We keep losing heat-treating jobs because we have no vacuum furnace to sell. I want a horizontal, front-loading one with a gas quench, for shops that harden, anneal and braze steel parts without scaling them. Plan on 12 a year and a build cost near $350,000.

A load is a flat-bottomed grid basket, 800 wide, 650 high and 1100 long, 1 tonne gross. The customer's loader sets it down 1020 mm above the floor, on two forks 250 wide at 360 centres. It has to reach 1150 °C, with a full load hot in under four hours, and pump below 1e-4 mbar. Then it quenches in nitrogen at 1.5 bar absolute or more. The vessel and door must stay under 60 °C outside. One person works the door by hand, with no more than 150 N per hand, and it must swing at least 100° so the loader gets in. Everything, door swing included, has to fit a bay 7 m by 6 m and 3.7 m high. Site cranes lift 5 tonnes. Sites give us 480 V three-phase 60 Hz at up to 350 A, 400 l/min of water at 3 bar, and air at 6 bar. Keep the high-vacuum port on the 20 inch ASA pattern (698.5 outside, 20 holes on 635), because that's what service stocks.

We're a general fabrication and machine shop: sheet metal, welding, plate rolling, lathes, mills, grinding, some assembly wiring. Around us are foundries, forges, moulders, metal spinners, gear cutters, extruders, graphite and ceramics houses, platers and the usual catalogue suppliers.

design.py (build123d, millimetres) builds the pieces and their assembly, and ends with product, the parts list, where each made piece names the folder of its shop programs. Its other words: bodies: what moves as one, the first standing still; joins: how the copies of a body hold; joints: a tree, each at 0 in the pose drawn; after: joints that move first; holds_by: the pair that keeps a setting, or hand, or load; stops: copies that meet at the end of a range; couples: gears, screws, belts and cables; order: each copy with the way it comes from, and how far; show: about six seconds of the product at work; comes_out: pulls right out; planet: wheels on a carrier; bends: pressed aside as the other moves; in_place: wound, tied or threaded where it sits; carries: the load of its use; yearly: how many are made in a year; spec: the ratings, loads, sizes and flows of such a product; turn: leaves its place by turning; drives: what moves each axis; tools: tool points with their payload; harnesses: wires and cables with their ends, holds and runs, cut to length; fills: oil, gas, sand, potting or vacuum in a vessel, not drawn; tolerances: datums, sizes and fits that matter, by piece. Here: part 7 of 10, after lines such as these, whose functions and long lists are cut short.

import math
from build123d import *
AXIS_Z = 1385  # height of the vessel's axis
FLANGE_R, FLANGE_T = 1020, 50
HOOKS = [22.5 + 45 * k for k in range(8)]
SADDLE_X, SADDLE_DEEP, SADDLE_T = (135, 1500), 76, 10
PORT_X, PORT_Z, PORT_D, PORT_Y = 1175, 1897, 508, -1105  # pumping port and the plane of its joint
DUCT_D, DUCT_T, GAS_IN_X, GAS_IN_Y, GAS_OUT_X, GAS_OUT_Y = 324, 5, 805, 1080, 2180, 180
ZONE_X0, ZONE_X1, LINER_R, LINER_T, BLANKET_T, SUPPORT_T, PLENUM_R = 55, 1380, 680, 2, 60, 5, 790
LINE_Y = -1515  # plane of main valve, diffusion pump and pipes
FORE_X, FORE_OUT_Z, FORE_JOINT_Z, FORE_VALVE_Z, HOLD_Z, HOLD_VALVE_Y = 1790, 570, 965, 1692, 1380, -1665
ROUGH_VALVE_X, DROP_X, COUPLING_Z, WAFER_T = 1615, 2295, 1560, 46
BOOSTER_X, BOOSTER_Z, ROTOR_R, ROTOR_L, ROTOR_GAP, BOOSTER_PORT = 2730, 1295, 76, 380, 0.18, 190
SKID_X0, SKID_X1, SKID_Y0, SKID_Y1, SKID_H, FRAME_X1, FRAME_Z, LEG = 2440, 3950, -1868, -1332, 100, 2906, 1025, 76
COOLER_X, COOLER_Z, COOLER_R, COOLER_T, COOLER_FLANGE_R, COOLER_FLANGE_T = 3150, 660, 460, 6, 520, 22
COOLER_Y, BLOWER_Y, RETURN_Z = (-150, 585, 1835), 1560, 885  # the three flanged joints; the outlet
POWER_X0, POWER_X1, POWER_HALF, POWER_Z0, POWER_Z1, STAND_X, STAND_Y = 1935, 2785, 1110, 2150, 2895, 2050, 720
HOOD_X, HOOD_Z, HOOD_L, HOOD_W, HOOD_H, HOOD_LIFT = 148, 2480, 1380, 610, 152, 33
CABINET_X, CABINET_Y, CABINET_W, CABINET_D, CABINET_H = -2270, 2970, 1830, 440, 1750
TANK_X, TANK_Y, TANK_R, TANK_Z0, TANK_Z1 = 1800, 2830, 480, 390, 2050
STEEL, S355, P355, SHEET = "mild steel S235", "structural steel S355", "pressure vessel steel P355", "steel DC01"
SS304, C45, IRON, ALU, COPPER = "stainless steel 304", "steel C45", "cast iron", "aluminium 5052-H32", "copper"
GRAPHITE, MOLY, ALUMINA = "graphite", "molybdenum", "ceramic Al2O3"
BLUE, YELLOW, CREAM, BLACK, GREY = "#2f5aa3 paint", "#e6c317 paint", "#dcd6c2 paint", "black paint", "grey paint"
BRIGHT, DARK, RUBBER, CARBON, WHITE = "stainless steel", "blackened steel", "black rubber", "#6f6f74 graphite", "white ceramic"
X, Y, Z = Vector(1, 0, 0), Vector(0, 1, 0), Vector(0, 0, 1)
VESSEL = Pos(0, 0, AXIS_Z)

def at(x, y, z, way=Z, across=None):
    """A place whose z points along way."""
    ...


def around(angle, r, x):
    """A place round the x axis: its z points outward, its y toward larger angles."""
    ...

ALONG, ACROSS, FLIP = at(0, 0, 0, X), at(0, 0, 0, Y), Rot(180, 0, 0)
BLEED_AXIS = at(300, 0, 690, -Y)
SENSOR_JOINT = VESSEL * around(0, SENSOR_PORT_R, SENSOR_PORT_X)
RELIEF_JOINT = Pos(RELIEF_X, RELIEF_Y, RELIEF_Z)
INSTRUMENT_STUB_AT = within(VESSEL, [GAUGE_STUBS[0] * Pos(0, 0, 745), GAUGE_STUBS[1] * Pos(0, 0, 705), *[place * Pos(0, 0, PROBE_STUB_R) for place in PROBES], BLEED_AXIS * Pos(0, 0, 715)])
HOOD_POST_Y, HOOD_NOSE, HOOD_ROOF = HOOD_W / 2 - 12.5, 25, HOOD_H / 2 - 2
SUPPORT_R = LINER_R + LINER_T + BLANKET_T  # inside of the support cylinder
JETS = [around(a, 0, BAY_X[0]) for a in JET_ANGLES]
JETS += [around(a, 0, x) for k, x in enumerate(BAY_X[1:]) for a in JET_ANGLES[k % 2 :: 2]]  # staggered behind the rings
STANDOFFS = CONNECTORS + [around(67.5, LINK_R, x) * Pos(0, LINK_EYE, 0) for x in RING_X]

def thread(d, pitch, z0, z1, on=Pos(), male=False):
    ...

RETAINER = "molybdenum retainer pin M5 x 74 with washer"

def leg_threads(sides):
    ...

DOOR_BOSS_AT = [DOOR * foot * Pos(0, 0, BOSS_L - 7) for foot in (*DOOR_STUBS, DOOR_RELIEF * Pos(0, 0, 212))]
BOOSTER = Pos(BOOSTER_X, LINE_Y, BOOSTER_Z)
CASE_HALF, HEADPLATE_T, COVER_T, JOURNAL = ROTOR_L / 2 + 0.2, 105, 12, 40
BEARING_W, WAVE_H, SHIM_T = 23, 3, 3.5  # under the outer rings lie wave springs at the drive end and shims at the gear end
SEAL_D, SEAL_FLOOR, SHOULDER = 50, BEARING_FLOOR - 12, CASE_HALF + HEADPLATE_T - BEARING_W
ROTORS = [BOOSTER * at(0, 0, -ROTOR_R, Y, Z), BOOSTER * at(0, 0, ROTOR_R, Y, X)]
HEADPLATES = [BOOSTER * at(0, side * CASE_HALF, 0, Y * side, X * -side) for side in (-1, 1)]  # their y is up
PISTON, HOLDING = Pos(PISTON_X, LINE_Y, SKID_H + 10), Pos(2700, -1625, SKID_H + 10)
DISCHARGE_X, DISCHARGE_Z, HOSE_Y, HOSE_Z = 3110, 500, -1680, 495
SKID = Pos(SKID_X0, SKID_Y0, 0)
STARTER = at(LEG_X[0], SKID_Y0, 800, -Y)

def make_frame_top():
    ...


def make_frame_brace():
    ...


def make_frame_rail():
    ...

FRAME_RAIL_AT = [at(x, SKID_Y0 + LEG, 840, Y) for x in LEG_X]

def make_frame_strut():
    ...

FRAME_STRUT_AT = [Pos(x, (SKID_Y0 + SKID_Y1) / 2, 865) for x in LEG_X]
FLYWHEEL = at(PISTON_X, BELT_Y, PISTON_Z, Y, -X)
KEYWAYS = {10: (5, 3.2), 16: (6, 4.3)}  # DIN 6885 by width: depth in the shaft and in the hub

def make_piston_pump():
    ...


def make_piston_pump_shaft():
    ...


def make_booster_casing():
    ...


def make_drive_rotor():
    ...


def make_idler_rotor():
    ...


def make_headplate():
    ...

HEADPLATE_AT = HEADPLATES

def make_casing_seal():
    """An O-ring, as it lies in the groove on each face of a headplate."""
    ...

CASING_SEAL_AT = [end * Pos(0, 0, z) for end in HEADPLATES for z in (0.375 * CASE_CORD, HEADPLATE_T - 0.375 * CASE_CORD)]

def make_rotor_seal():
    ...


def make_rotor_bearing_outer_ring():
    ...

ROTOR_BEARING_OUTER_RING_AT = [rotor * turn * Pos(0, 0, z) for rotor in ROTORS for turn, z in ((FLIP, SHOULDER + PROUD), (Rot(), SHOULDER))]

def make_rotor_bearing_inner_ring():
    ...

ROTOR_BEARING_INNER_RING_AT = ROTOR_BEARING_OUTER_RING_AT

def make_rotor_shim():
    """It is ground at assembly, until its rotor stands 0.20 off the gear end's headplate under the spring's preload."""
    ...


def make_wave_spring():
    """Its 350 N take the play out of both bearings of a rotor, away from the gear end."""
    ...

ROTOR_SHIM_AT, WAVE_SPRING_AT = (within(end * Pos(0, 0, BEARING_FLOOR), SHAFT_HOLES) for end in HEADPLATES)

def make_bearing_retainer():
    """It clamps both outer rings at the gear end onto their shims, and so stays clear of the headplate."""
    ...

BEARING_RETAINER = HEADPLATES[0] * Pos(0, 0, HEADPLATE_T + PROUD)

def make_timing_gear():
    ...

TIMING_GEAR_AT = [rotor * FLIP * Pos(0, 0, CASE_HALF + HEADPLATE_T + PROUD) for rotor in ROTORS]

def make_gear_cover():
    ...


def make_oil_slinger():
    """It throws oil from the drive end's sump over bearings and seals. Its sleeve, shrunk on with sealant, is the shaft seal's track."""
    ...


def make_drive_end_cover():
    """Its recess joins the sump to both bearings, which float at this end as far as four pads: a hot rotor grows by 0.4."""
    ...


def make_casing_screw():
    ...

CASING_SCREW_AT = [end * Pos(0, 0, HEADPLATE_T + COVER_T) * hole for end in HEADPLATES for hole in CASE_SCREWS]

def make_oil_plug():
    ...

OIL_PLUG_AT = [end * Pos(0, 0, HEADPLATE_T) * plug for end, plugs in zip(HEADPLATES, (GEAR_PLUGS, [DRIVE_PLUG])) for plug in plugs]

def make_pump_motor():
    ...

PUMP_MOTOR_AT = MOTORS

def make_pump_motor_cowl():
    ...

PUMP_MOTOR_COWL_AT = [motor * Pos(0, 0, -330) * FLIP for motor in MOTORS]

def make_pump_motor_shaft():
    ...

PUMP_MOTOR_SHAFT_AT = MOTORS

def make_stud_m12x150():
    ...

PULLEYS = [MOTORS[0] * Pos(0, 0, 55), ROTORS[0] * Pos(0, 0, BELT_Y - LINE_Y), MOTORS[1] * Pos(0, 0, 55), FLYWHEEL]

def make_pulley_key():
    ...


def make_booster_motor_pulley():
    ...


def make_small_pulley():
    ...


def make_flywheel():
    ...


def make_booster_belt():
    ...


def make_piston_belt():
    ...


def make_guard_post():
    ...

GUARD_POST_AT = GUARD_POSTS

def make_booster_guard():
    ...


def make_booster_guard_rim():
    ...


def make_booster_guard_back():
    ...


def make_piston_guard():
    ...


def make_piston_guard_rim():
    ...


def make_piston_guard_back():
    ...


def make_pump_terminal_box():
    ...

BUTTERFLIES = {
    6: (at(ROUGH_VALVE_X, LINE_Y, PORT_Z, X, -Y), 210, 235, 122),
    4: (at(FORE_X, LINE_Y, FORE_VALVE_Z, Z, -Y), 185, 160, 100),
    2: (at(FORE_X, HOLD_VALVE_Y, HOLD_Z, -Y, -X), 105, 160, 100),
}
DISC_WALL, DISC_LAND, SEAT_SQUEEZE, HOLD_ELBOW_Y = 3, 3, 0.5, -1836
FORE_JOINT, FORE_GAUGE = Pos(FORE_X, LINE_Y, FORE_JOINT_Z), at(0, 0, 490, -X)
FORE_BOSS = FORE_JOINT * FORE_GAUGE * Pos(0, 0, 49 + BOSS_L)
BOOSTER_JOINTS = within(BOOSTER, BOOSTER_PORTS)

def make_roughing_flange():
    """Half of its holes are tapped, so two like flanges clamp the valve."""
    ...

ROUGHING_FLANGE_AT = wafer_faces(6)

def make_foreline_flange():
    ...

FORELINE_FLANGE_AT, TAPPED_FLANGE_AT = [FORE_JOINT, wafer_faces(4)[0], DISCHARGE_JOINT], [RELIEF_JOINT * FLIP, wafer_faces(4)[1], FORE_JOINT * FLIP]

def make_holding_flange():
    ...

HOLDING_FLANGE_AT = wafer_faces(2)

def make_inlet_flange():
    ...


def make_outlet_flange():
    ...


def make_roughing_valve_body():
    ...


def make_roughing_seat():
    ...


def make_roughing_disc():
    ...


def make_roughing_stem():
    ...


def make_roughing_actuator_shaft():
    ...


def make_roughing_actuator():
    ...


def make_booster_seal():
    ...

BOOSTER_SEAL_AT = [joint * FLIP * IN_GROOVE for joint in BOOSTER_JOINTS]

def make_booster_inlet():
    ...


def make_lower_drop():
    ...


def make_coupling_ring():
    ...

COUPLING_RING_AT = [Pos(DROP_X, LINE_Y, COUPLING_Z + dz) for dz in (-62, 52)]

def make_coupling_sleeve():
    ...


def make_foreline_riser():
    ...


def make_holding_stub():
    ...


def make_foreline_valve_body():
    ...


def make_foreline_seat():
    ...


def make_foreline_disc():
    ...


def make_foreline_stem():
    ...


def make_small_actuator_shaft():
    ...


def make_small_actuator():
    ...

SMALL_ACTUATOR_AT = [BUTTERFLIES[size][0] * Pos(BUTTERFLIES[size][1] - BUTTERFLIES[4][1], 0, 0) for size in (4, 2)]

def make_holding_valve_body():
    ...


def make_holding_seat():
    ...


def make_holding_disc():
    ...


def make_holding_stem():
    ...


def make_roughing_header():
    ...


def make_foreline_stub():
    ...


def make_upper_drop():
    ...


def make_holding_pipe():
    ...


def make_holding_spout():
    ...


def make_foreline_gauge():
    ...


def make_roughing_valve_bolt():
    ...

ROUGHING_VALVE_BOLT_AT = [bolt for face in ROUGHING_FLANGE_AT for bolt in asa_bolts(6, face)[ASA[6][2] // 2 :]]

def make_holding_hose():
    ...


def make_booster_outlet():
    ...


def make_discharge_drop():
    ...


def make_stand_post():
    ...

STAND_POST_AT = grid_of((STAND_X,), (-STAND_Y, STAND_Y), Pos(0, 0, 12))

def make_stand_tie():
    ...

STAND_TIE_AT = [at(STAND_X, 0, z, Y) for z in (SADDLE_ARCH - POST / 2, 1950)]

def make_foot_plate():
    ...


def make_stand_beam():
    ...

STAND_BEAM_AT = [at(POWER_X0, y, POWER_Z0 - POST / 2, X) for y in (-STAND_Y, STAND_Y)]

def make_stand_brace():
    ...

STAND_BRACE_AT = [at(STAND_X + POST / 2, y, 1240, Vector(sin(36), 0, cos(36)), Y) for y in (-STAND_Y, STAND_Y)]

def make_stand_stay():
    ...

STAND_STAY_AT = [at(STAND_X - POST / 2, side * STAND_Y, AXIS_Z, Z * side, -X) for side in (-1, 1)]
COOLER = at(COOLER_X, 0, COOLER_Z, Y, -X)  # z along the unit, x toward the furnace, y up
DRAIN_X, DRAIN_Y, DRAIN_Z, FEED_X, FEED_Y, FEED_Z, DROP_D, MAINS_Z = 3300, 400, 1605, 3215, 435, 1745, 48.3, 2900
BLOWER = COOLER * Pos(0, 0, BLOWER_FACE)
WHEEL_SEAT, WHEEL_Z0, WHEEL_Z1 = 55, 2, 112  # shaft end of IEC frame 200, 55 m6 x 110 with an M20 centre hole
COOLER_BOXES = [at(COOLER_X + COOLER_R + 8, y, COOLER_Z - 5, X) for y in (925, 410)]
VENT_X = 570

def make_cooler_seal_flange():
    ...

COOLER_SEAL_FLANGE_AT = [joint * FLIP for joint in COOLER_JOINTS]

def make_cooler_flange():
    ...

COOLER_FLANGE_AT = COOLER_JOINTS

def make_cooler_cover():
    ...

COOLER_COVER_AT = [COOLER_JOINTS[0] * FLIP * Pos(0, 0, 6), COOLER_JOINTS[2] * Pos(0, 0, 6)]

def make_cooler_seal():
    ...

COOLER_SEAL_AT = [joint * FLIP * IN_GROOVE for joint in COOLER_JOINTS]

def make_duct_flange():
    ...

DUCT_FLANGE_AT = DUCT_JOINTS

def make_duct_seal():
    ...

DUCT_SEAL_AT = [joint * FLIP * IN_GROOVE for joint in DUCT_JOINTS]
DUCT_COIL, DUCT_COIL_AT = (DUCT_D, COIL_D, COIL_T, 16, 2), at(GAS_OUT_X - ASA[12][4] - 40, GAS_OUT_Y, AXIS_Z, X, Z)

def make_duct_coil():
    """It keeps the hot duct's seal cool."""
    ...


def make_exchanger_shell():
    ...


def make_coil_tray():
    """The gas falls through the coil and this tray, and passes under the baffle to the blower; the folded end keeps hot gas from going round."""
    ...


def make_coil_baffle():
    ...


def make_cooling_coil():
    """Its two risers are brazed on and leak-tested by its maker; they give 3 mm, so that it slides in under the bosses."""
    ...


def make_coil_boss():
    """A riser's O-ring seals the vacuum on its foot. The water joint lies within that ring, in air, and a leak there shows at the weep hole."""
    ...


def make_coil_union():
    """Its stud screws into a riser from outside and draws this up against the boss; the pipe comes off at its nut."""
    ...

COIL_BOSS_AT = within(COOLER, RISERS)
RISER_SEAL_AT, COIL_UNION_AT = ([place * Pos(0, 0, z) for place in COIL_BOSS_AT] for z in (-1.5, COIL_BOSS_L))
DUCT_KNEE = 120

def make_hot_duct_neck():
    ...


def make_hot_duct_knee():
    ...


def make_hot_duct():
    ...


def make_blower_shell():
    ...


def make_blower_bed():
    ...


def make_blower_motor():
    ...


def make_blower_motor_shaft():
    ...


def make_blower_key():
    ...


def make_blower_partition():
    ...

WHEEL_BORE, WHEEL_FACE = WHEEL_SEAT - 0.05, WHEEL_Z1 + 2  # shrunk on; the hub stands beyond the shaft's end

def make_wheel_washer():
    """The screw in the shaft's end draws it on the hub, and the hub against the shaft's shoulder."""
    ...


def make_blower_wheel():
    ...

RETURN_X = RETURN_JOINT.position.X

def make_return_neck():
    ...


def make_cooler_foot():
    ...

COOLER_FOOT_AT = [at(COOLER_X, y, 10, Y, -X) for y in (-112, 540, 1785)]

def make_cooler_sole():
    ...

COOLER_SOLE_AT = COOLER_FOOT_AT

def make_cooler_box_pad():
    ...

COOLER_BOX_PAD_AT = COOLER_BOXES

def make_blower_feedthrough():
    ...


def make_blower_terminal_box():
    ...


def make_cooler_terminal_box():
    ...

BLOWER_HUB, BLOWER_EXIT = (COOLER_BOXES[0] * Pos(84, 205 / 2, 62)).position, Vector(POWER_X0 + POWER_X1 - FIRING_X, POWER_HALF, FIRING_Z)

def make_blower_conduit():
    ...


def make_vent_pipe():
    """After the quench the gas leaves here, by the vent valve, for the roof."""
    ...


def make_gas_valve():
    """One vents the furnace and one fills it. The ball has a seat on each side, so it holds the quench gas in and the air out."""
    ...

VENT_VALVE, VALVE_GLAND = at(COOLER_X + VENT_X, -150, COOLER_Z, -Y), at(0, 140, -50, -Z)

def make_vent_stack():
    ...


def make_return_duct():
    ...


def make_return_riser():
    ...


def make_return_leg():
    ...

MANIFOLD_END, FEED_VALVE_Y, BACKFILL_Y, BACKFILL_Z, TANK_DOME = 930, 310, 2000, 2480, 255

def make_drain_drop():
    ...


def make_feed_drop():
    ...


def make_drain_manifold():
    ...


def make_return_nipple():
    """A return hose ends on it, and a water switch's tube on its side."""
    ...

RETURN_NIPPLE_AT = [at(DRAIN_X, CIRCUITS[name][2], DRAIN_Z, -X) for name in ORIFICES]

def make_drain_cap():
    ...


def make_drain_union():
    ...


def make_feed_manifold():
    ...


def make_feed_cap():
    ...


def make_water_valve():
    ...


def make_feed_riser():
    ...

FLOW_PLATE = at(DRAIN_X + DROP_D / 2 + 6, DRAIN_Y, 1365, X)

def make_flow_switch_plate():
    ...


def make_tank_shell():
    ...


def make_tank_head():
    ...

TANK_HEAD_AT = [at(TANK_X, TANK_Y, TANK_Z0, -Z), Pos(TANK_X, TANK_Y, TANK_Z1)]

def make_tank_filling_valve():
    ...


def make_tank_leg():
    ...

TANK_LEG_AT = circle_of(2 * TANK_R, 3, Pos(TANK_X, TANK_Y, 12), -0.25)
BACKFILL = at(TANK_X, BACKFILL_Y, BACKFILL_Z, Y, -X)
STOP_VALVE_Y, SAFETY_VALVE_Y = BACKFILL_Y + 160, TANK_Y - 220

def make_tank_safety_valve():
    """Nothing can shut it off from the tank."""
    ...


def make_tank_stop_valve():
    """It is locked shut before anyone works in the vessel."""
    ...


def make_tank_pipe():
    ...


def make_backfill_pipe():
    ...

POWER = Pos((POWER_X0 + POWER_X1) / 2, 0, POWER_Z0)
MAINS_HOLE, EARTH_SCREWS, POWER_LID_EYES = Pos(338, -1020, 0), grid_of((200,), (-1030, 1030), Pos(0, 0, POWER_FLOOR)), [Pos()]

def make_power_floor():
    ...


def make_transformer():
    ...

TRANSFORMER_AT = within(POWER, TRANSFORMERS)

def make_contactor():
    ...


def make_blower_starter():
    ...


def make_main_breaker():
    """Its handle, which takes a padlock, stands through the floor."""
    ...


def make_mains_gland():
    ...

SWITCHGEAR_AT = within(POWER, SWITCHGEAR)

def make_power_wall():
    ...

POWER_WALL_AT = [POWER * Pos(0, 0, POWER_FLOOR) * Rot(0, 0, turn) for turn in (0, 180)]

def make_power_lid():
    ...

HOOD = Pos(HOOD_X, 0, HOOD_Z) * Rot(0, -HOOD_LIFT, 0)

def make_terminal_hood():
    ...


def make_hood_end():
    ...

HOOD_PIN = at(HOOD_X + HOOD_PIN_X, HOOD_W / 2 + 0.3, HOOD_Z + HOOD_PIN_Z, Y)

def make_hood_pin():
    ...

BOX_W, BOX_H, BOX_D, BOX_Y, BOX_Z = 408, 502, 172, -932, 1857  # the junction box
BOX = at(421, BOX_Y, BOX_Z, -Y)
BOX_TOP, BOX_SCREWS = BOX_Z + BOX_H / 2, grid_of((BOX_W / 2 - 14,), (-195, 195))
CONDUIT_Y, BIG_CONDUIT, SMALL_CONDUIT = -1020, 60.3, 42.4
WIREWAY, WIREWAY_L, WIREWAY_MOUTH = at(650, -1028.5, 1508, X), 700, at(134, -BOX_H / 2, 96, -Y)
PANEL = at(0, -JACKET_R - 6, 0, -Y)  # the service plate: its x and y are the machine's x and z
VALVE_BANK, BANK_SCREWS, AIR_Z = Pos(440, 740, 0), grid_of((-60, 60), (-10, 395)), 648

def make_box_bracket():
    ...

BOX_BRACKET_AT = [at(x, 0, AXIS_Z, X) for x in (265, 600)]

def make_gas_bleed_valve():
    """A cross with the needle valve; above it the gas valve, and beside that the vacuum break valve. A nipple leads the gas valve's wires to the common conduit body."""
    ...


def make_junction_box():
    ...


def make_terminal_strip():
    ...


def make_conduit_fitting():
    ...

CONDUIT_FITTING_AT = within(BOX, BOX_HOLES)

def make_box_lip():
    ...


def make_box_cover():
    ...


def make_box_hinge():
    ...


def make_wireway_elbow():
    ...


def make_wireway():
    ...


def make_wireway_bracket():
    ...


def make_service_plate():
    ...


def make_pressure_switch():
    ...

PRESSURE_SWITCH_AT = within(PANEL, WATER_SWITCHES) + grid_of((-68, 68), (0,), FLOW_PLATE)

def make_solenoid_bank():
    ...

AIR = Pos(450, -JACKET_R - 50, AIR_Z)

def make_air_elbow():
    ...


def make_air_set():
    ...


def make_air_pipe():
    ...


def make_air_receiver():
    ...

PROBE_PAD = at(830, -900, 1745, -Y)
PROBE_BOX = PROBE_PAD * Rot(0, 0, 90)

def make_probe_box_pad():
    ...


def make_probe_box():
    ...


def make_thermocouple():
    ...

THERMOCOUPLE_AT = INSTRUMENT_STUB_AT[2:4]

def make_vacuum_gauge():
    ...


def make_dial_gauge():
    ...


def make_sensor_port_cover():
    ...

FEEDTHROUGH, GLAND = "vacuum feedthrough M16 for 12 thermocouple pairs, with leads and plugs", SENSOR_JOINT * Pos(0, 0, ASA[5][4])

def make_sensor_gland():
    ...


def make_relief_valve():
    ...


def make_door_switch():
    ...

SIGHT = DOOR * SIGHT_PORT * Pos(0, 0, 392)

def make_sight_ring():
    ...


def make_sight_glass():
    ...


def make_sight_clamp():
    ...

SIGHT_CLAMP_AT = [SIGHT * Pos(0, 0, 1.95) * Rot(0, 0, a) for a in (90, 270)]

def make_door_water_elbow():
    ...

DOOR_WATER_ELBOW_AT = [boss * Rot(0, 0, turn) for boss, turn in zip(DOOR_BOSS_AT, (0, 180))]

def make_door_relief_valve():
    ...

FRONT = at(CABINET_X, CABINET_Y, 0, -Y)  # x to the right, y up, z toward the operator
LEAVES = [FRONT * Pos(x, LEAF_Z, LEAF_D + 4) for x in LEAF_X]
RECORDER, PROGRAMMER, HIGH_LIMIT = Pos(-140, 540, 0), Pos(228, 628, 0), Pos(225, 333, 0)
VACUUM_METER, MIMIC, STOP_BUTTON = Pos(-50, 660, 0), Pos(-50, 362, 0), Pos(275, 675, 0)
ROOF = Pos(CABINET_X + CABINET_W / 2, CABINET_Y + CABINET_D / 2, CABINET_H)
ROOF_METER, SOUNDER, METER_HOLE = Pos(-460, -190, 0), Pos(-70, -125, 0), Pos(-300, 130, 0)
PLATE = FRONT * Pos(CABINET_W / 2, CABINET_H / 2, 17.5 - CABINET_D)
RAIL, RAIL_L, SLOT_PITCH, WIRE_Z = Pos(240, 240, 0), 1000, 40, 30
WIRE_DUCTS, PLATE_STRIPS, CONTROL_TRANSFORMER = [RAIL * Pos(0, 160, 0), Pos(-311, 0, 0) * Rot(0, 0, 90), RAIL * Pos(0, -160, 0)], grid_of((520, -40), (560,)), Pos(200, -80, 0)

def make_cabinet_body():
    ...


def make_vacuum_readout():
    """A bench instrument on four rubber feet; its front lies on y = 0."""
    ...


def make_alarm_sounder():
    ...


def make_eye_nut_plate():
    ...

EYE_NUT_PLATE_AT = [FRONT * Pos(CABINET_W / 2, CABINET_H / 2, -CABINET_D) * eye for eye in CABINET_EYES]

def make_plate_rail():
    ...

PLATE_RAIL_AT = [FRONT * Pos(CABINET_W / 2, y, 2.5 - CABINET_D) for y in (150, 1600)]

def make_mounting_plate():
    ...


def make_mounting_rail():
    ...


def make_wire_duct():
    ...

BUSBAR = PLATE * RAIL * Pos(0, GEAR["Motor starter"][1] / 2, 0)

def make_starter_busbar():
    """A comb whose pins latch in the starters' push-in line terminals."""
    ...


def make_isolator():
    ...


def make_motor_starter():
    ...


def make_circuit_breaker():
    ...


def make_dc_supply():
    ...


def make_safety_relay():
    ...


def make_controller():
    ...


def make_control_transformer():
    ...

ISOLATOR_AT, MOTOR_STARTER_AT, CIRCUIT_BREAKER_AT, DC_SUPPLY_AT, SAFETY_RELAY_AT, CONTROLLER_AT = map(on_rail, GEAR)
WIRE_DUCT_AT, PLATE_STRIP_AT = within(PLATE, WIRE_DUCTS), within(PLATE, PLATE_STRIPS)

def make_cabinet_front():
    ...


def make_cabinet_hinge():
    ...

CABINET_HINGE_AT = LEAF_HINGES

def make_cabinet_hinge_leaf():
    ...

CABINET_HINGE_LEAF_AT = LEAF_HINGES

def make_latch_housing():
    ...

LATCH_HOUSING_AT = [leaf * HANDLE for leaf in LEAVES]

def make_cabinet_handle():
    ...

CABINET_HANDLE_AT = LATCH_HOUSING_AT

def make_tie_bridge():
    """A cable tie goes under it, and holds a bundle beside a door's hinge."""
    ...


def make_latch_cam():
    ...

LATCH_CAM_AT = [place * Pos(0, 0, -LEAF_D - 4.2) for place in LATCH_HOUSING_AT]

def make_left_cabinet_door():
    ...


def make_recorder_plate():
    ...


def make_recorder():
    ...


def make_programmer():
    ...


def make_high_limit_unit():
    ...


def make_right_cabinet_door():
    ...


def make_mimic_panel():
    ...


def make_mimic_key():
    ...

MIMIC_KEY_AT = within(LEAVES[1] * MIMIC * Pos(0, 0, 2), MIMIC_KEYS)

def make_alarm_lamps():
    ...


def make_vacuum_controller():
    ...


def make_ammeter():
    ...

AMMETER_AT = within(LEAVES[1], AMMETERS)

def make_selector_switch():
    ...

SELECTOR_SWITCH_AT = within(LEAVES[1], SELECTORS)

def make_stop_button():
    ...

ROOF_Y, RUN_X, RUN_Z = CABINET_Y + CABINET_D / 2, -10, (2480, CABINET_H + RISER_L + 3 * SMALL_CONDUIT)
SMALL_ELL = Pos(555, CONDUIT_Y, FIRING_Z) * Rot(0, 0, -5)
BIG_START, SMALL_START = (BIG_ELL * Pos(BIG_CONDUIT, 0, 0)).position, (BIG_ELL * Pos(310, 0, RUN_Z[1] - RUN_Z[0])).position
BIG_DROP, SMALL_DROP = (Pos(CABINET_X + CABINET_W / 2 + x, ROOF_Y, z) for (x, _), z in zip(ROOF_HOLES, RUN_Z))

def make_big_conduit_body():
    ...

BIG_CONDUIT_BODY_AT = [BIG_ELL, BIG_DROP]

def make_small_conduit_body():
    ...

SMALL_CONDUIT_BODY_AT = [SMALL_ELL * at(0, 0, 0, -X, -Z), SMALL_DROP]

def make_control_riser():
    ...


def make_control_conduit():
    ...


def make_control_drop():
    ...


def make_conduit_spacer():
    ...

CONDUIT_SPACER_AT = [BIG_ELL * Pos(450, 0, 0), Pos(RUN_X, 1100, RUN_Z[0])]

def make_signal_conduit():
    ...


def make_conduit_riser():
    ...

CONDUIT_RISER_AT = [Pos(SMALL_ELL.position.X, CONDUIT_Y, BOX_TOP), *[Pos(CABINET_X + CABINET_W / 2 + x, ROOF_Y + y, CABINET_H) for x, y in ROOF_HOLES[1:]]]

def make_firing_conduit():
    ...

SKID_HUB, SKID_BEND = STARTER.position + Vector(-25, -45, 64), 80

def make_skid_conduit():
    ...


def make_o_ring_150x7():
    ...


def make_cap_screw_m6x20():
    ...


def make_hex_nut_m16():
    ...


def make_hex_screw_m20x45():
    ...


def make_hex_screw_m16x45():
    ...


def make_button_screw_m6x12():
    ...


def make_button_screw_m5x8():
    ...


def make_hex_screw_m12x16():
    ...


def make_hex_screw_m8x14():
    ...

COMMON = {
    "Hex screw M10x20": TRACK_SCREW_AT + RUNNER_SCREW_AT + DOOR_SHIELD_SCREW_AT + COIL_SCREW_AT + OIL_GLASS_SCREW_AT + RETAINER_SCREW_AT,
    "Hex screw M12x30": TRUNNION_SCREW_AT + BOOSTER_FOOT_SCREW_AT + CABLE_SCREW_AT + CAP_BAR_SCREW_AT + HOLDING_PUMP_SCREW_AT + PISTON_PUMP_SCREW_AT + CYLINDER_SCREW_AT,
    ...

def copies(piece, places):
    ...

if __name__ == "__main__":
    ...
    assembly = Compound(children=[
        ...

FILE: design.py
        SKID * Pos(0, 0, FRAME_Z) * make_frame_top(),  # Frame top-1
        Pos(SKID_X0, SKID_Y0, 415) * make_frame_brace(),  # Frame brace-1
        *copies(make_frame_rail(), FRAME_RAIL_AT),  # Frame rail
        *copies(make_frame_strut(), FRAME_STRUT_AT),  # Frame strut
        PISTON * make_piston_pump(),  # Piston pump-1
        FLYWHEEL * make_piston_pump_shaft(),  # Piston pump shaft-1
        BOOSTER * at(0, 0, 0, Y, -X) * make_booster_casing(),  # Booster casing-1
        ROTORS[0] * make_drive_rotor(),  # Drive rotor-1
        ROTORS[1] * make_idler_rotor(),  # Idler rotor-1
        *copies(make_headplate(), HEADPLATE_AT),  # Headplate
        *copies(make_rotor_seal(), COMMON["Rotor seal"]),  # Rotor seal
        *copies(make_rotor_bearing_outer_ring(), ROTOR_BEARING_OUTER_RING_AT),  # Rotor bearing outer ring
        *copies(make_rotor_bearing_inner_ring(), ROTOR_BEARING_INNER_RING_AT),  # Rotor bearing inner ring
        *copies(make_rotor_shim(), ROTOR_SHIM_AT),  # Rotor shim
        *copies(make_wave_spring(), WAVE_SPRING_AT),  # Wave spring
        BEARING_RETAINER * make_bearing_retainer(),  # Bearing retainer-1
        *copies(make_timing_gear(), TIMING_GEAR_AT),  # Timing gear
        HEADPLATES[0] * Pos(0, 0, HEADPLATE_T) * make_gear_cover(),  # Gear cover-1
        ROTORS[0] * Pos(0, 0, SHOULDER + BEARING_W) * make_oil_slinger(),  # Oil slinger-1
        HEADPLATES[1] * Pos(0, 0, HEADPLATE_T) * make_drive_end_cover(),  # Drive end cover-1
        *copies(make_casing_screw(), CASING_SCREW_AT),  # Casing screw
        *copies(make_casing_seal(), CASING_SEAL_AT),  # Casing seal

        *copies(make_oil_plug(), OIL_PLUG_AT),  # Oil plug
        *copies(make_stud_m12x150(), COMMON["Stud M12x150"]),  # Stud M12x150
        *copies(make_pump_motor(), PUMP_MOTOR_AT),  # Pump motor
        *copies(make_pump_motor_cowl(), PUMP_MOTOR_COWL_AT),  # Pump motor cowl
        *copies(make_pump_motor_shaft(), PUMP_MOTOR_SHAFT_AT),  # Pump motor shaft
        *copies(make_pulley_key(), COMMON["Pulley key"]),  # Pulley key
        PULLEYS[0] * make_booster_motor_pulley(),  # Booster motor pulley-1
        *copies(make_small_pulley(), PULLEYS[1:3]),  # Small pulley
        PULLEYS[3] * make_flywheel(),  # Flywheel-1
        PULLEYS[0] * make_booster_belt(),  # Booster belt-1
        PULLEYS[2] * make_piston_belt(),  # Piston belt-1
        *copies(make_guard_post(), GUARD_POST_AT),  # Guard post
        PULLEYS[0] * make_booster_guard(),  # Booster guard-1
        PULLEYS[0] * make_booster_guard_rim(),  # Booster guard rim-1
        PULLEYS[2] * make_piston_guard(),  # Piston guard-1
        PULLEYS[2] * make_piston_guard_rim(),  # Piston guard rim-1
        PULLEYS[0] * make_booster_guard_back(),  # Booster guard back-1
        PULLEYS[2] * make_piston_guard_back(),  # Piston guard back-1
        STARTER * make_pump_terminal_box(),  # Pump terminal box-1
        *copies(make_roughing_flange(), ROUGHING_FLANGE_AT),  # Roughing flange
        *copies(make_foreline_flange(), FORELINE_FLANGE_AT),  # Foreline flange
        *copies(make_holding_flange(), HOLDING_FLANGE_AT),  # Holding flange
        BOOSTER_JOINTS[0] * make_inlet_flange(),  # Inlet flange-1
        BOOSTER_JOINTS[1] * make_outlet_flange(),  # Outlet flange-1
        *copies(make_o_ring_150x7(), COMMON["O-ring 150x7"]),  # O-ring 150x7
        BUTTERFLIES[6][0] * make_roughing_valve_body(),  # Roughing valve body-1
        BUTTERFLIES[6][0] * make_roughing_seat(),  # Roughing seat-1
        BUTTERFLIES[6][0] * make_roughing_disc(),  # Roughing disc-1
        BUTTERFLIES[6][0] * make_roughing_stem(),  # Roughing stem-1
        BUTTERFLIES[6][0] * make_roughing_actuator_shaft(),  # Roughing actuator shaft-1
        BUTTERFLIES[6][0] * make_roughing_actuator(),  # Roughing actuator-1
        *copies(make_cap_screw_m6x20(), COMMON["Cap screw M6x20"]),  # Cap screw M6x20
        *copies(make_booster_seal(), BOOSTER_SEAL_AT),  # Booster seal
        at(DROP_X, LINE_Y, BOOSTER_Z, X, Z) * make_booster_inlet(),  # Booster inlet-1
        Pos(DROP_X, LINE_Y, BOOSTER_Z) * make_lower_drop(),  # Lower drop-1
        *copies(make_coupling_ring(), COUPLING_RING_AT),  # Coupling ring
        Pos(DROP_X, LINE_Y, COUPLING_Z) * make_coupling_sleeve(),  # Coupling sleeve-1
        FORE_JOINT * make_foreline_riser(),  # Foreline riser-1
        at(FORE_X, LINE_Y, HOLD_Z, -Y, Z) * make_holding_stub(),  # Holding stub-1
        BUTTERFLIES[4][0] * make_foreline_valve_body(),  # Foreline valve body-1
        BUTTERFLIES[4][0] * make_foreline_seat(),  # Foreline seat-1
        BUTTERFLIES[4][0] * make_foreline_disc(),  # Foreline disc-1
        BUTTERFLIES[4][0] * make_foreline_stem(),  # Foreline stem-1
        *copies(make_small_actuator_shaft(), SMALL_ACTUATOR_AT),  # Small actuator shaft
        *copies(make_small_actuator(), SMALL_ACTUATOR_AT),  # Small actuator
        BUTTERFLIES[2][0] * make_holding_valve_body(),  # Holding valve body-1
        BUTTERFLIES[2][0] * make_holding_seat(),  # Holding seat-1
        BUTTERFLIES[2][0] * make_holding_disc(),  # Holding disc-1
        BUTTERFLIES[2][0] * make_holding_stem(),  # Holding stem-1
        at(DROP_X, LINE_Y, PORT_Z, X, -Z) * make_roughing_header(),  # Roughing header-1
        at(FORE_X, LINE_Y, PORT_Z, -Z) * make_foreline_stub(),  # Foreline stub-1
        Pos(DROP_X, LINE_Y, COUPLING_Z + 10) * make_upper_drop(),  # Upper drop-1
        *copies(make_hex_nut_m16(), COMMON["Hex nut M16"]),  # Hex nut M16
        at(FORE_X, HOLD_ELBOW_Y, HOLD_Z, Y, -Z) * make_holding_pipe(),  # Holding pipe-1
        at(FORE_X, HOLD_ELBOW_Y, HOLD_Z, -Z, Y) * make_holding_spout(),  # Holding spout-1
        FORE_BOSS * make_foreline_gauge(),  # Foreline gauge-1
        *copies(make_roughing_valve_bolt(), ROUGHING_VALVE_BOLT_AT),  # Roughing valve bolt
        Pos(FORE_X, HOLD_ELBOW_Y, HOSE_Z) * make_holding_hose(),  # Holding hose-1
        at(DISCHARGE_X, LINE_Y, BOOSTER_Z, -X, -Z) * make_booster_outlet(),  # Booster outlet-1
        at(DISCHARGE_X, LINE_Y, BOOSTER_Z, -Z, -X) * make_discharge_drop(),  # Discharge drop-1
        *copies(make_hex_screw_m20x45(), COMMON["Hex screw M20x45"]),  # Hex screw M20x45
        *copies(make_stand_post(), STAND_POST_AT),  # Stand post
        *copies(make_stand_tie(), STAND_TIE_AT),  # Stand tie
        *copies(make_foot_plate(), COMMON["Foot plate"]),  # Foot plate
        *copies(make_stand_beam(), STAND_BEAM_AT),  # Stand beam
        *copies(make_stand_brace(), STAND_BRACE_AT),  # Stand brace
        *copies(make_stand_stay(), STAND_STAY_AT),  # Stand stay
        *copies(make_cooler_seal_flange(), COOLER_SEAL_FLANGE_AT),  # Cooler seal flange
        *copies(make_cooler_flange(), COOLER_FLANGE_AT),  # Cooler flange
        *copies(make_cooler_cover(), COOLER_COVER_AT),  # Cooler cover
        *copies(make_cooler_seal(), COOLER_SEAL_AT),  # Cooler seal
        *copies(make_duct_flange(), DUCT_FLANGE_AT),  # Duct flange
        *copies(make_duct_seal(), DUCT_SEAL_AT),  # Duct seal
        COOLER * make_exchanger_shell(),  # Exchanger shell-1
        COOLER * make_coil_tray(),  # Coil tray-1
        DUCT_COIL_AT * make_duct_coil(),  # Duct coil-1
        COOLER * make_coil_baffle(),  # Coil baffle-1
        COOLER * make_cooling_coil(),  # Cooling coil-1
        at(COOLER_X, GAS_OUT_Y, COOLER_Z, Z, -X) * make_hot_duct_neck(),  # Hot duct neck-1
        at(COOLER_X, GAS_OUT_Y, AXIS_Z - DUCT_KNEE, Z - X, -Z - X) * make_hot_duct_knee(),  # Hot duct knee-1
        at(GAS_OUT_X + 6, GAS_OUT_Y, AXIS_Z, X, -Z) * make_hot_duct(),  # Hot duct-1
        COOLER * make_blower_shell(),  # Blower shell-1
        BLOWER * make_blower_bed(),  # Blower bed-1
        BLOWER * make_blower_motor(),  # Blower motor-1
        BLOWER * make_blower_motor_shaft(),  # Blower motor shaft-1
        BLOWER * Pos(WHEEL_SEAT / 2 - KEYWAYS[16][0], 0, WHEEL_Z0 + 10) * make_blower_key(),  # Blower key-1
        BLOWER * Pos(0, 0, 40) * make_blower_partition(),  # Blower partition-1
        BLOWER * make_blower_wheel(),  # Blower wheel-1
        BLOWER * Pos(0, 0, WHEEL_FACE) * make_wheel_washer(),  # Wheel washer-1
        at(COOLER_X, BLOWER_Y, RETURN_Z, -X, Z) * make_return_neck(),  # Return neck-1
        *copies(make_hex_screw_m16x45(), COMMON["Hex screw M16x45"]),  # Hex screw M16x45
        *copies(make_cooler_foot(), COOLER_FOOT_AT),  # Cooler foot
        *copies(make_cooler_sole(), COOLER_SOLE_AT),  # Cooler sole
        *copies(make_cooler_box_pad(), COOLER_BOX_PAD_AT),  # Cooler box pad
        COOLER_BOXES[0] * make_blower_feedthrough(),  # Blower feedthrough-1
        COOLER_BOXES[0] * make_blower_terminal_box(),  # Blower terminal box-1
        COOLER_BOXES[1] * make_cooler_terminal_box(),  # Cooler terminal box-1
        Pos(BLOWER_HUB) * make_blower_conduit(),  # Blower conduit-1
        Pos(COOLER_X, 0, COOLER_Z) * make_vent_pipe(),  # Vent pipe-1
        *copies(make_gas_valve(), [VENT_VALVE, BACKFILL]),  # Gas valve
        Pos(COOLER_X + VENT_X, 0, COOLER_Z) * make_vent_stack(),  # Vent stack-1
        at(RETURN_X - 6, BLOWER_Y, RETURN_Z, -X, Z) * make_return_duct(),  # Return duct-1
        Pos(GAS_IN_X, BLOWER_Y, RETURN_Z) * make_return_riser(),  # Return riser-1
        at(GAS_IN_X, GAS_IN_Y, AXIS_Z, Y, -Z) * make_return_leg(),  # Return leg-1
        *copies(make_coil_boss(), COIL_BOSS_AT),  # Coil boss
        *copies(make_coil_union(), COIL_UNION_AT),  # Coil union
        at(DRAIN_X, DRAIN_Y, DRAIN_Z, -Z, Y) * make_drain_drop(),  # Drain drop-1
        at(FEED_X, FEED_Y, FEED_Z, -Z, Y) * make_feed_drop(),  # Feed drop-1
        Pos(DRAIN_X, 0, DRAIN_Z) * make_drain_manifold(),  # Drain manifold-1
        *copies(make_return_nipple(), RETURN_NIPPLE_AT),  # Return nipple
        at(DRAIN_X, MANIFOLD_END, DRAIN_Z, Y) * make_drain_cap(),  # Drain cap-1
        Pos(DRAIN_X, 20, 1900) * make_drain_union(),  # Drain union-1
        at(FEED_X, 0, FEED_Z, Y) * make_feed_manifold(),  # Feed manifold-1
        at(FEED_X, MANIFOLD_END, FEED_Z, Y) * make_feed_cap(),  # Feed cap-1
        Pos(FEED_X, FEED_VALVE_Y, FEED_Z) * make_water_valve(),  # Water valve-1
        Pos(FEED_X, 0, FEED_Z) * make_feed_riser(),  # Feed riser-1
        FLOW_PLATE * make_flow_switch_plate(),  # Flow switch plate-1
        Pos(TANK_X, TANK_Y, TANK_Z0) * make_tank_shell(),  # Tank shell-1
        *copies(make_tank_head(), TANK_HEAD_AT),  # Tank head
        TANK_HEAD_AT[0] * Pos(0, 0, TANK_DOME) * make_tank_filling_valve(),  # Tank filling valve-1
        *copies(make_tank_leg(), TANK_LEG_AT),  # Tank leg
        Pos(TANK_X, TANK_Y, BACKFILL_Z) * make_tank_pipe(),  # Tank pipe-1
        Pos(TANK_X, SAFETY_VALVE_Y, BACKFILL_Z) * make_tank_safety_valve(),  # Tank safety valve-1
        BACKFILL * Pos(0, 0, STOP_VALVE_Y - BACKFILL_Y) * Rot(0, 0, 180) * make_tank_stop_valve(),  # Tank stop valve-1
        Pos(TANK_X, BLOWER_Y, BACKFILL_Z) * make_backfill_pipe(),  # Backfill pipe-1
        POWER * make_power_floor(),  # Power floor-1
        *copies(make_transformer(), TRANSFORMER_AT),  # Transformer
        SWITCHGEAR_AT[0] * make_contactor(),  # Contactor-1
        SWITCHGEAR_AT[1] * make_blower_starter(),  # Blower starter-1
        SWITCHGEAR_AT[2] * make_main_breaker(),  # Main breaker-1
        POWER * MAINS_HOLE * FLIP * make_mains_gland(),  # Mains gland-1
        *copies(make_power_wall(), POWER_WALL_AT),  # Power wall
        POWER * at(0, 0, POWER_Z1 - POWER_Z0, -Z) * make_power_lid(),  # Power lid-1
        *copies(make_button_screw_m6x12(), COMMON["Button screw M6x12"]),  # Button screw M6x12
        HOOD * make_terminal_hood(),  # Terminal hood-1
        HOOD * at(HOOD_L - HOOD_NOSE, 0, 0, X) * make_hood_end(),  # Hood end-1
        *copies(make_hex_screw_m12x16(), COMMON["Hex screw M12x16"]),  # Hex screw M12x16
        HOOD_PIN * make_hood_pin(),  # Hood pin-1
        *copies(make_box_bracket(), BOX_BRACKET_AT),  # Box bracket
        VESSEL * BLEED_AXIS * Pos(0, 0, 715) * make_gas_bleed_valve(),  # Gas bleed valve-1
        BOX * make_junction_box(),  # Junction box-1
        *copies(make_terminal_strip(), COMMON["Terminal strip"]),  # Terminal strip
        *copies(make_conduit_fitting(), CONDUIT_FITTING_AT),  # Conduit fitting
        BOX * Pos(0, 0, BOX_D) * make_box_lip(),  # Box lip-1
        BOX * Pos(0, 0, BOX_D + 4) * FLIP * make_box_cover(),  # Box cover-1
        BOX * Pos(3 - BOX_W / 2, 0, BOX_D - 18) * make_box_hinge(),  # Box hinge-1
        at(513, -996, 1475, -Y) * make_wireway_elbow(),  # Wireway elbow-1
        WIREWAY * make_wireway(),  # Wireway-1
        at(1300, 0, AXIS_Z, X) * make_wireway_bracket(),  # Wireway bracket-1
        PANEL * VALVE_BANK * make_service_plate(),  # Service plate-1
        *copies(make_pressure_switch(), PRESSURE_SWITCH_AT),  # Pressure switch
        PANEL * VALVE_BANK * make_solenoid_bank(),  # Solenoid bank-1
        AIR * make_air_elbow(),  # Air elbow-1
        AIR * make_air_set(),  # Air set-1
        AIR * at(402, 0, 0, X) * make_air_pipe(),  # Air pipe-1
        Pos(SADDLE_X[0] + SADDLE_DEEP + 107, -860, 496) * make_air_receiver(),  # Air receiver-1
        PROBE_PAD * make_probe_box_pad(),  # Probe box pad-1
        PROBE_BOX * make_probe_box(),  # Probe box-1
        *copies(make_thermocouple(), THERMOCOUPLE_AT),  # Thermocouple
        INSTRUMENT_STUB_AT[0] * make_vacuum_gauge(),  # Vacuum gauge-1
        INSTRUMENT_STUB_AT[1] * make_dial_gauge(),  # Dial gauge-1
        SENSOR_JOINT * make_sensor_port_cover(),  # Sensor port cover-1
        GLAND * make_sensor_gland(),  # Sensor gland-1
        RELIEF_JOINT * make_relief_valve(),  # Relief valve-1
        VESSEL * around(HOOKS[-1], FLANGE_R, 0) * make_door_switch(),  # Door switch-1
        SIGHT * make_sight_ring(),  # Sight ring-1
        SIGHT * Pos(0, 0, 3.9) * make_sight_glass(),  # Sight glass-1
        *copies(make_sight_clamp(), SIGHT_CLAMP_AT),  # Sight clamp
        *copies(make_door_water_elbow(), DOOR_WATER_ELBOW_AT),  # Door water elbow
        DOOR_BOSS_AT[2] * make_door_relief_valve(),  # Door relief valve-1
        FRONT * Pos(CABINET_W / 2, CABINET_H / 2, -CABINET_D) * make_cabinet_body(),  # Cabinet body-1
        ROOF * ROOF_METER * make_vacuum_readout(),  # Vacuum readout-1
        ROOF * SOUNDER * make_alarm_sounder(),  # Alarm sounder-1
        *copies(make_eye_nut_plate(), EYE_NUT_PLATE_AT),  # Eye nut plate
        *copies(make_plate_rail(), PLATE_RAIL_AT),  # Plate rail
        FRONT * Pos(CABINET_W / 2, CABINET_H / 2, 14.5 - CABINET_D) * make_mounting_plate(),  # Mounting plate-1
        PLATE * RAIL * make_mounting_rail(),  # Mounting rail-1
        *copies(make_wire_duct(), WIRE_DUCT_AT),  # Wire duct
        *copies(make_isolator(), ISOLATOR_AT),  # Isolator
        *copies(make_motor_starter(), MOTOR_STARTER_AT),  # Motor starter
        BUSBAR * make_starter_busbar(),  # Starter busbar-1
        *copies(make_circuit_breaker(), CIRCUIT_BREAKER_AT),  # Circuit breaker
        *copies(make_dc_supply(), DC_SUPPLY_AT),  # DC supply
        *copies(make_safety_relay(), SAFETY_RELAY_AT),  # Safety relay
        *copies(make_controller(), CONTROLLER_AT),  # Controller
        PLATE * CONTROL_TRANSFORMER * make_control_transformer(),  # Control transformer-1
        *copies(make_hex_screw_m8x14(), COMMON["Hex screw M8x14"]),  # Hex screw M8x14
        FRONT * make_cabinet_front(),  # Cabinet front-1
        *copies(make_cabinet_hinge(), CABINET_HINGE_AT),  # Cabinet hinge
        *copies(make_cabinet_hinge_leaf(), CABINET_HINGE_LEAF_AT),  # Cabinet hinge leaf
        *copies(make_latch_housing(), LATCH_HOUSING_AT),  # Latch housing
        *copies(make_cabinet_handle(), CABINET_HANDLE_AT),  # Cabinet handle
        *copies(make_latch_cam(), LATCH_CAM_AT),  # Latch cam
        *copies(make_tie_bridge(), COMMON["Tie bridge"]),  # Tie bridge
        LEAVES[0] * make_left_cabinet_door(),  # Left cabinet door-1
        LEAVES[0] * RECORDER * Pos(0, 0, 2) * make_recorder_plate(),  # Recorder plate-1
        LEAVES[0] * RECORDER * Pos(0, 0, 2) * make_recorder(),  # Recorder-1
        LEAVES[0] * PROGRAMMER * make_programmer(),  # Programmer-1
        LEAVES[0] * HIGH_LIMIT * make_high_limit_unit(),  # High-limit unit-1
        LEAVES[1] * make_right_cabinet_door(),  # Right cabinet door-1

        LEAVES[1] * MIMIC * Pos(0, 0, 2) * make_mimic_panel(),  # Mimic panel-1
        *copies(make_button_screw_m5x8(), COMMON["Button screw M5x8"]),  # Button screw M5x8
        *copies(make_mimic_key(), MIMIC_KEY_AT),  # Mimic key
        LEAVES[1] * MIMIC * Pos(0, 128, 2) * make_alarm_lamps(),  # Alarm lamps-1
        LEAVES[1] * VACUUM_METER * make_vacuum_controller(),  # Vacuum controller-1
        *copies(make_ammeter(), AMMETER_AT),  # Ammeter
        *copies(make_selector_switch(), SELECTOR_SWITCH_AT),  # Selector switch
        LEAVES[1] * STOP_BUTTON * make_stop_button(),  # Stop button-1
        *copies(make_big_conduit_body(), BIG_CONDUIT_BODY_AT),  # Big conduit body
        *copies(make_small_conduit_body(), SMALL_CONDUIT_BODY_AT),  # Small conduit body
        Pos(449, CONDUIT_Y, BOX_TOP) * make_control_riser(),  # Control riser-1
        Pos(BIG_START) * make_control_conduit(),  # Control conduit-1
        BIG_DROP * Pos(0, 0, CABINET_H - RUN_Z[0]) * make_control_drop(),  # Control drop-1
        *copies(make_conduit_spacer(), CONDUIT_SPACER_AT),  # Conduit spacer
        Pos(SMALL_START) * make_signal_conduit(),  # Signal conduit-1
        *copies(make_conduit_riser(), CONDUIT_RISER_AT),  # Conduit riser
        Pos(SMALL_ELL.position) * make_firing_conduit(),  # Firing conduit-1
        Pos(SKID_HUB) * make_skid_conduit(),  # Skid conduit-1
    ])


product = {
    "name": "Horizontal vacuum heat-treating furnace",
    "yearly": 12,
    "pieces": {
        "Inner shell": {"folder": "inner_shell", "material": P355, "finish": CREAM},
        "Vessel flange": {"folder": "vessel_flange", "material": P355, "finish": BLUE},
        "Rear inner head": {"folder": "rear_inner_head", "material": P355, "finish": CREAM},
        "Jacket": {"folder": "jacket", "material": P355, "finish": BLUE},
        "Rear outer head": {"folder": "rear_outer_head", "material": P355, "finish": BLUE},
        "Pumping nozzle": {"folder": "pumping_nozzle", "material": P355, "finish": BLUE},
        "Sensor nozzle": {"folder": "sensor_nozzle", "material": STEEL, "finish": BLUE},
        "Gas inlet nozzle": {"folder": "gas_inlet_nozzle", "material": STEEL, "finish": BLUE},
        "Gas outlet nozzle": {"folder": "gas_outlet_nozzle", "material": STEEL, "finish": BLUE},
        "Terminal nozzle": {"folder": "terminal_nozzle", "material": STEEL, "finish": BLUE},
        "Instrument stub": {"folder": "instrument_stub", "material": STEEL, "finish": BLUE},
        "Jacket stub": {"folder": "jacket_stub", "material": STEEL, "finish": BLUE},
        "Threaded boss": {"folder": "threaded_boss", "material": STEEL, "finish": BLUE},
        "Jacket vent": {"bought": "automatic air vent with water relief valve 4 bar, M16; captive FKM O-ring", "material": "brass CW617N", "grams": 650, "finish": "brass", "threads": [thread(16, 1.5, -18, 0, male=True)]},
        "Jacket baffle": {"folder": "jacket_baffle", "material": STEEL, "finish": DARK},
        "Door hook": {"folder": "door_hook", "material": S355, "finish": BLUE},
        "Lock sector": {"folder": "lock_sector", "material": S355, "finish": "bright steel"},
        "Saddle pad": {"folder": "saddle_pad", "material": STEEL, "finish": BLUE},
        "Saddle plate": {"folder": "saddle_plate", "material": STEEL, "finish": BLUE},
        "Saddle edge": {"folder": "saddle_edge", "material": STEEL, "finish": BLUE},
        "Saddle web": {"folder": "saddle_web", "material": STEEL, "finish": BLUE},
        "Saddle foot": {"folder": "saddle_foot", "material": STEEL, "finish": BLUE},
        "Tie rail": {"folder": "tie_rail", "material": STEEL, "finish": BLUE},
        "Lifting lug": {"folder": "lifting_lug", "material": STEEL, "finish": BLUE},
        "Lower hinge bracket": {"folder": "lower_hinge_bracket", "material": S355, "finish": BLUE},
        "Upper hinge bracket": {"folder": "upper_hinge_bracket", "material": S355, "finish": BLUE},
        "Hinge gusset": {"folder": "hinge_gusset", "material": STEEL, "finish": BLUE},
        "Zone track": {"folder": "zone_track", "material": STEEL, "finish": "steel"},
        "Jack bracket": {"folder": "jack_bracket", "material": STEEL, "finish": CREAM},
        "Port flange": {"folder": "port_flange", "material": P355, "finish": BLUE},
        "Relief nozzle": {"folder": "relief_nozzle", "material": STEEL, "finish": BLUE},
        "Tapped flange": {"folder": "tapped_flange", "material": STEEL, "finish": BLUE},
        "Sensor flange": {"folder": "sensor_flange", "material": STEEL, "finish": BLUE},
        "Duct seal flange": {"folder": "duct_seal_flange", "material": STEEL, "finish": BLUE},
        "Hood post": {"folder": "hood_post", "material": STEEL, "finish": BLUE},
        "Hood rest": {"folder": "hood_rest", "material": STEEL, "finish": BLUE},
        "Support cylinder": {"folder": "support_cylinder", "material": SS304, "finish": BRIGHT, "threads": [thread(36, 2, SUPPORT_R, SUPPORT_R + SUPPORT_T, jet) for jet in JETS] + [thread(8, 1.25, 95, 102, place) for place in STANDOFFS]},
        "Plenum ring": {"folder": "plenum_ring", "material": SS304, "finish": BRIGHT},
        "Plenum shell": {"folder": "plenum_shell", "material": SS304, "finish": BRIGHT},
        "Wall blanket": {"folder": "wall_blanket", "material": "ceramic fibre board", "finish": "#8d8f86 felt"},
        "Middle blanket": {"folder": "middle_blanket", "material": "ceramic fibre board", "finish": "#8d8f86 felt"},
        "Inner blanket": {"folder": "inner_blanket", "material": "ceramic fibre board", "finish": "#8d8f86 felt"},
        "Wall liner": {"bought": "flexible graphite foil 2 mm, 1.0 g/cm3, cut and punched to template by its supplier", "material": GRAPHITE, "grams": 11100, "finish": "#2b2c31 graphite"},
        "Inlet seal": {"bought": "tadpole duct seal DN 300, silica cloth on a knitted Inconel core, 1000 C, with band clip", "material": "fabric", "grams": 900, "finish": "#b9b2a0 felt"},
        "Edge cap": {"folder": "edge_cap", "material": GRAPHITE, "finish": "#a98a84 graphite"},
        "Retainer pin": {"bought": RETAINER, "material": "molybdenum", "grams": 30, "finish": BRIGHT, "threads": [thread(5, 0.8, -55, -74, male=True)]},
        "Gas nozzle": {"folder": "gas_nozzle", "material": GRAPHITE, "finish": "#9a9a96 graphite", "threads": [thread(36, 2, 56, 74, male=True)]},
        "Standoff sleeve": {"folder": "standoff_sleeve", "material": ALUMINA, "finish": WHITE},
        "Heater connector": {"folder": "heater_connector", "material": GRAPHITE, "finish": CARBON, "threads": leg_threads((-1, 1))},
        "Terminal plate": {"folder": "terminal_plate", "material": GRAPHITE, "finish": CARBON, "threads": [*leg_threads((1,)), thread(24, 2, -20, 0)]},
        "Heater link": {"folder": "heater_link", "material": GRAPHITE, "finish": CARBON},
        "Standoff pin": {"bought": "molybdenum standoff pin M8 x 142 with captive alumina cap", "material": "molybdenum", "grams": 105, "finish": WHITE, "threads": [thread(8, 1.25, 120, 142, male=True)]},
        "Heater segment": {"folder": "heater_segment", "material": GRAPHITE, "finish": CARBON},
        "Short heater segment": {"folder": "short_heater_segment", "material": GRAPHITE, "finish": CARBON},
        "Heater screw": {"bought": "graphite screw M12 x 26", "material": "graphite", "grams": 20, "finish": CARBON, "threads": [thread(12, 1.75, 0, -26, male=True)]},
        "Shield spacer": {"folder": "shield_spacer", "material": SS304, "finish": BRIGHT},
        "Shield plate": {"folder": "shield_plate", "material": SS304, "finish": BRIGHT},
        "Shield rim": {"folder": "shield_rim", "material": SS304, "finish": BRIGHT},
        "Shield blanket": {"folder": "shield_blanket", "material": "ceramic fibre board", "finish": "#8d8f86 felt"},
        "Shield liner": {"bought": "woven carbon-carbon (CFC) facing 1424 x 2, three sheets and an edge strip, cut to template by their supplier", "material": GRAPHITE, "grams": 5050, "finish": "#808084 graphite"},
        "Hex screw M10x20": {"bought": "ISO4017 M10x20", "finish": BRIGHT},
        "Track plate": {"folder": "track_plate", "material": SS304, "finish": BRIGHT},
        "Middle socket": {"folder": "middle_socket", "material": SS304, "finish": BRIGHT},
        "Side socket": {"folder": "side_socket", "material": SS304, "finish": BRIGHT},
        "Hearth post": {"folder": "hearth_post", "material": GRAPHITE, "finish": "#c4c1ba graphite"},
        "Hearth rail": {"folder": "hearth_rail", "material": GRAPHITE, "finish": "#a5a39d graphite"},
        "Rail cap": {"folder": "rail_cap", "material": MOLY, "finish": BRIGHT},
        "Power sleeve": {"folder": "power_sleeve", "material": ALUMINA, "finish": "#77746e ceramic"},
        "Power rod": {"folder": "power_rod", "material": GRAPHITE, "finish": CARBON, "threads": [thread(24, 3, 150, 183), thread(24, 2, -20, -4, male=True)]},
        "O-ring 66x4": {"bought": "ORING 66x4", "material": "rubber FKM", "finish": RUBBER},
        "Terminal bush": {"folder": "terminal_bush", "material": "PTFE", "finish": "white plastic"},
